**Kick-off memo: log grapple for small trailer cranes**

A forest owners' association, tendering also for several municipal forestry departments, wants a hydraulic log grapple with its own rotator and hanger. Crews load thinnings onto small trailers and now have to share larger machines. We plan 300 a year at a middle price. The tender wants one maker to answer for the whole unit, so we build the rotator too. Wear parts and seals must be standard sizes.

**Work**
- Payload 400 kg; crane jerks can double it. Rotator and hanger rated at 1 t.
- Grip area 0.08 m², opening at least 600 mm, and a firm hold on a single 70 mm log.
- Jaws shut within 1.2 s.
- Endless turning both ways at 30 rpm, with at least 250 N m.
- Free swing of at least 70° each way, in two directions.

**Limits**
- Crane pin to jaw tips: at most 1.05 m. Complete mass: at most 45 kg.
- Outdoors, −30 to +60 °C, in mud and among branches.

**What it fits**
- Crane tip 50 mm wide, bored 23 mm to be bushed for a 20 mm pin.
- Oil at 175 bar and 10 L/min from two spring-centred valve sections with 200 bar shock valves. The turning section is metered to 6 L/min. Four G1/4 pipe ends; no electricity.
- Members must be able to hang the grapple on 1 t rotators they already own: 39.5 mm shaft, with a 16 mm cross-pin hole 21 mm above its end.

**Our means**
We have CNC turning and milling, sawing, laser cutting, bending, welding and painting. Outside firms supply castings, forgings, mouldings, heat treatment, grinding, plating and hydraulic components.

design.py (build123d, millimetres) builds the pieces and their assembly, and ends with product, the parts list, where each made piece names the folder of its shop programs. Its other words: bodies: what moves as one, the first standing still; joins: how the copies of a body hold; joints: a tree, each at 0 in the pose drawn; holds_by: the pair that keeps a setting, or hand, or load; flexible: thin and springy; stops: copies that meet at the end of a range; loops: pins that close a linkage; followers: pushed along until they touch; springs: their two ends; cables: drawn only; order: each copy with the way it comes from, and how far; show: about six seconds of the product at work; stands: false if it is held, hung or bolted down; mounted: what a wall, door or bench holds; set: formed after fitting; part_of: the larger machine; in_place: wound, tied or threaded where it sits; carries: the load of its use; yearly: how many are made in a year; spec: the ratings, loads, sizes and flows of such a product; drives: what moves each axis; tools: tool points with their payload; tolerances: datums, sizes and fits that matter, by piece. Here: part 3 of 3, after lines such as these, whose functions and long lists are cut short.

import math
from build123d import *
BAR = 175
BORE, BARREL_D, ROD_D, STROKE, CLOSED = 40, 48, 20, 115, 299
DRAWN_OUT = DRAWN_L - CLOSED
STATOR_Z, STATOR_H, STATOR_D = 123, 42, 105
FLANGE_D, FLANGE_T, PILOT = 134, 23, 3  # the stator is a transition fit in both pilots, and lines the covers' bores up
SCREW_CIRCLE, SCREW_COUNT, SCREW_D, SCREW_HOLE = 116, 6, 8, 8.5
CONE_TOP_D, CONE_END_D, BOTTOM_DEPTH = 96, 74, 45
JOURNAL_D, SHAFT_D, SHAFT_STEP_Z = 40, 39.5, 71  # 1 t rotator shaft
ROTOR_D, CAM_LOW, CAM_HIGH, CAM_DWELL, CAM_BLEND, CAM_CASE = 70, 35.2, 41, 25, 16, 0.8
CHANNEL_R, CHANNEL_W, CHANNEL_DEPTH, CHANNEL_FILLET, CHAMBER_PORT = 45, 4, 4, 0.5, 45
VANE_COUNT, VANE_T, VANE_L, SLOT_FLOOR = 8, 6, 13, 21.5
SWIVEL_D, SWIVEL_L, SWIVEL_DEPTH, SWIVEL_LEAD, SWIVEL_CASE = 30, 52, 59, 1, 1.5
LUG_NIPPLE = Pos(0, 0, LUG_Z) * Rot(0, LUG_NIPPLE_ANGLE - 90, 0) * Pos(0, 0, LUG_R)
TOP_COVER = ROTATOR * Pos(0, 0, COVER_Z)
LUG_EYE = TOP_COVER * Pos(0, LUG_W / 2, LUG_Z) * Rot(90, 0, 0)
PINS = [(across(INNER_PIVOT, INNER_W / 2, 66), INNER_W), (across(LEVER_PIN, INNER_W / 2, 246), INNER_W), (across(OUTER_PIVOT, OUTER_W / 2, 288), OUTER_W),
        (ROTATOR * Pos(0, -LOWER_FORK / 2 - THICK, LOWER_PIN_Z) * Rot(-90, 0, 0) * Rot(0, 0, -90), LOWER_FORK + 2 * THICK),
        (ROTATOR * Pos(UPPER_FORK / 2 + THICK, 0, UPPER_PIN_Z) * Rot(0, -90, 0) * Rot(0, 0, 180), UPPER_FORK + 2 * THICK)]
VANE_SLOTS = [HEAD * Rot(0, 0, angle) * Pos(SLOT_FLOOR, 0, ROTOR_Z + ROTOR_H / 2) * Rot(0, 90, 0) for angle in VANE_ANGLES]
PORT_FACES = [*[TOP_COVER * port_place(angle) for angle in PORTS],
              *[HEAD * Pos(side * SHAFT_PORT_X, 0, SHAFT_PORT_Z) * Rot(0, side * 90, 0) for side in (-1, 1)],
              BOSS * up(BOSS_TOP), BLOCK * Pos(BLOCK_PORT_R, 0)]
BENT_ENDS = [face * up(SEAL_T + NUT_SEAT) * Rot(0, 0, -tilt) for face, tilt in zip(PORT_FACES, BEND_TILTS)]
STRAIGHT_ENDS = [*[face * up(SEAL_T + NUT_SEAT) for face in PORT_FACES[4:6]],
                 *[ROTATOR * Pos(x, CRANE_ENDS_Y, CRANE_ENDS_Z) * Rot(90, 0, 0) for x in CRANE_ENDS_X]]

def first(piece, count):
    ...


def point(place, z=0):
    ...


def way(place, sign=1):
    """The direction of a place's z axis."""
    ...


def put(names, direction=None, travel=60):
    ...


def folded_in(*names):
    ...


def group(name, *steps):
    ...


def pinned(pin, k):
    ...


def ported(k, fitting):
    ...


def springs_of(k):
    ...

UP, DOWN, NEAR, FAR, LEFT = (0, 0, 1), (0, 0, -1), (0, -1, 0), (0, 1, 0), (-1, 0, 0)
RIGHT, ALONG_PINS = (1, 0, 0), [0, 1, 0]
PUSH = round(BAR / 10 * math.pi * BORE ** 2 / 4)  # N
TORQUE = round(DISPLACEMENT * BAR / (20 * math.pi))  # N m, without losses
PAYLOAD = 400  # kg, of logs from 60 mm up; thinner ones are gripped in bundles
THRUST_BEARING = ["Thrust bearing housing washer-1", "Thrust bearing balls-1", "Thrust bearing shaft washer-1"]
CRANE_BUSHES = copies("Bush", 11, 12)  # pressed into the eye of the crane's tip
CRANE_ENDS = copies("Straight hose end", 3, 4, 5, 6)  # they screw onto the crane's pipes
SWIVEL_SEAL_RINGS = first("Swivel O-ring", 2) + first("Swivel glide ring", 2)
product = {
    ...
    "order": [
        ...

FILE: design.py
        group("shaft", put("Rotor shaft-1"), put("Duct plug-1", UP, 20), put("Bearing shim-1", DOWN, 130), put(THRUST_BEARING, DOWN, 130)),
        *[group(f"vane {k + 1}", put(f"Vane-{k + 1}"), put(springs_of(k), way(slot, -1), 20)) for k, slot in enumerate(VANE_SLOTS)],
        group("top cover", put("Top cover-1"), folded_in(*SWIVEL_SEAL_RINGS), put("Housing O-ring-2", DOWN, 10),
              put("Bush-9", way(LUG_EYE, -1), 30), put("Bush-10", way(LUG_EYE), 30), put("Grease nipple-10", way(TOP_COVER * LUG_NIPPLE), 20)),
        group("stator", put("Stator-1"), put("Dowel-1", UP)),
        group("rotator", put("Bottom cover-1"), folded_in("Shaft seal-1"), put("Housing O-ring-1", UP, 10),
              put("@shaft", UP, 140), put("@stator", UP, 100), *[put(f"@vane {k + 1}", UP, 100) for k in range(VANE_COUNT)], put("@top cover", UP, 70),
              put(first("Housing screw", SCREW_COUNT), DOWN, 90), put("V-ring-1", DOWN, 90), put("Dirt ring-1", DOWN, 90),
              put("Hose guard-1", UP, 130), put(first("Spring washer", 2), UP, 20), put(first("Guard screw", 2), UP, 40),
              *[step for k in range(6) for step in ported(k, f"Adapter-{k + 1}")]),
        put("@rotator", UP, 60), put("Cross pin-1", RIGHT, 120), put("Cross pin spacer-1", LEFT), put("Cross pin spacer-2", RIGHT),
        *[put([f"Linch pin-{n}", f"Linch pin ring-{n}"], FAR, 40) for n in (1, 2)],
        *[put(f"Straight hose end-{k + 1}", way(STRAIGHT_ENDS[k]), 15) for k in range(2)],
        *[put(f"Bent hose end-{k + 1}", way(BENT_ENDS[k]), 10) for k in range(4)],

        group("hanger", put("Hanger bridge-1"), put(first("Lower cheek", 2), DOWN), put(first("Upper cheek", 2), UP),
              *[put(f"Pin stop-{k + 1}", way(PINS[k][0], -1)) for k in (3, 4)]),
        put("@hanger", UP, 70), *pinned("Rotator pin-1", 3), put(CRANE_BUSHES, UP), *pinned("Crane pin-1", 4),
        put(CRANE_ENDS, UP), {"put": ["Left spiral wrap-1", "Right spiral wrap-1"], "in_place": "wound"},
    ],
    "show": [
        {"move": {"grip": -DRAWN_OUT}, "seconds": 0.7},
        {"move": {"rotation": 50}, "seconds": 0.8},
        {"move": {"grip": STROKE - DRAWN_OUT}, "seconds": 1.3},
        {"move": {"rotation": 230, "lower swing": 6, "upper swing": -5}, "seconds": 1.4},
        {"move": {"rotation": 360, "lower swing": 0, "upper swing": 0}, "seconds": 1},
        {"move": {"grip": 0}, "seconds": 1.1},
    ],
    "carries": [{"on": ["Inner jaw tip plate-1", "Outer jaw tip plate-1"], "newtons": round(PAYLOAD * 9.81)}],
    "tolerances": {  # each from its running face and its pilot; at worst they put the rotor 0.1 nearer a low dwell, in a gap of 0.2
        "Stator": {"datums": [[0, CHANNEL_R + CHANNEL_W, -STATOR_H / 2], [STATOR_D / 2, 0, 0]],
                   "features": [{"at": [STATOR_D / 2, 0, 0], "size": [0, 0.015]}, {"at": [0, CAM_LOW, 0], "size": "H8", "position": 0.04}]},
        "Top cover": {"datums": [[0, CAM_HIGH, 0], [STATOR_D / 2, 0, -PILOT / 2]],
                      "features": [{"at": [STATOR_D / 2, 0, -PILOT / 2], "size": "H7"}, {"at": [0, SWIVEL_D / 2, SWIVEL_D / 2], "size": "H7", "position": 0.025}]},
        "Bottom cover": {"datums": [[0, CAM_HIGH, 0], [STATOR_D / 2, 0, PILOT / 2]],
                         "features": [{"at": [STATOR_D / 2, 0, PILOT / 2], "size": "H7"}, {"at": [JOURNAL_D / 2, 0, -BOTTOM_DEPTH / 2], "size": "H7", "position": 0.02}]},
    },
    "stands": False,
    "mounted": CRANE_BUSHES,
    "part_of": "forestry trailer crane",
    "spec": {
        "grams": 33000,
        "use": "outdoor", "celsius": [-30, 60],
        "mates": [["Top cover-1", "G1/4"], ["Rotor shaft-1", "G1/4"]],
        "loads": [{"in": "Cylinder barrel-1", "bar": BAR}, {"in": "Stator-1", "bar": BAR}, {"joint": "grip", "newtons": PUSH}, {"joint": "rotation", "newton_metres": TORQUE}],
        "flows": [{"of": "oil", "bar": BAR, "in": point(PORT_FACES[upper], -5), "out": point(PORT_FACES[lower], -5), "bore": 3} for upper, lower in ((1, 4), (2, 5))],
    },
}
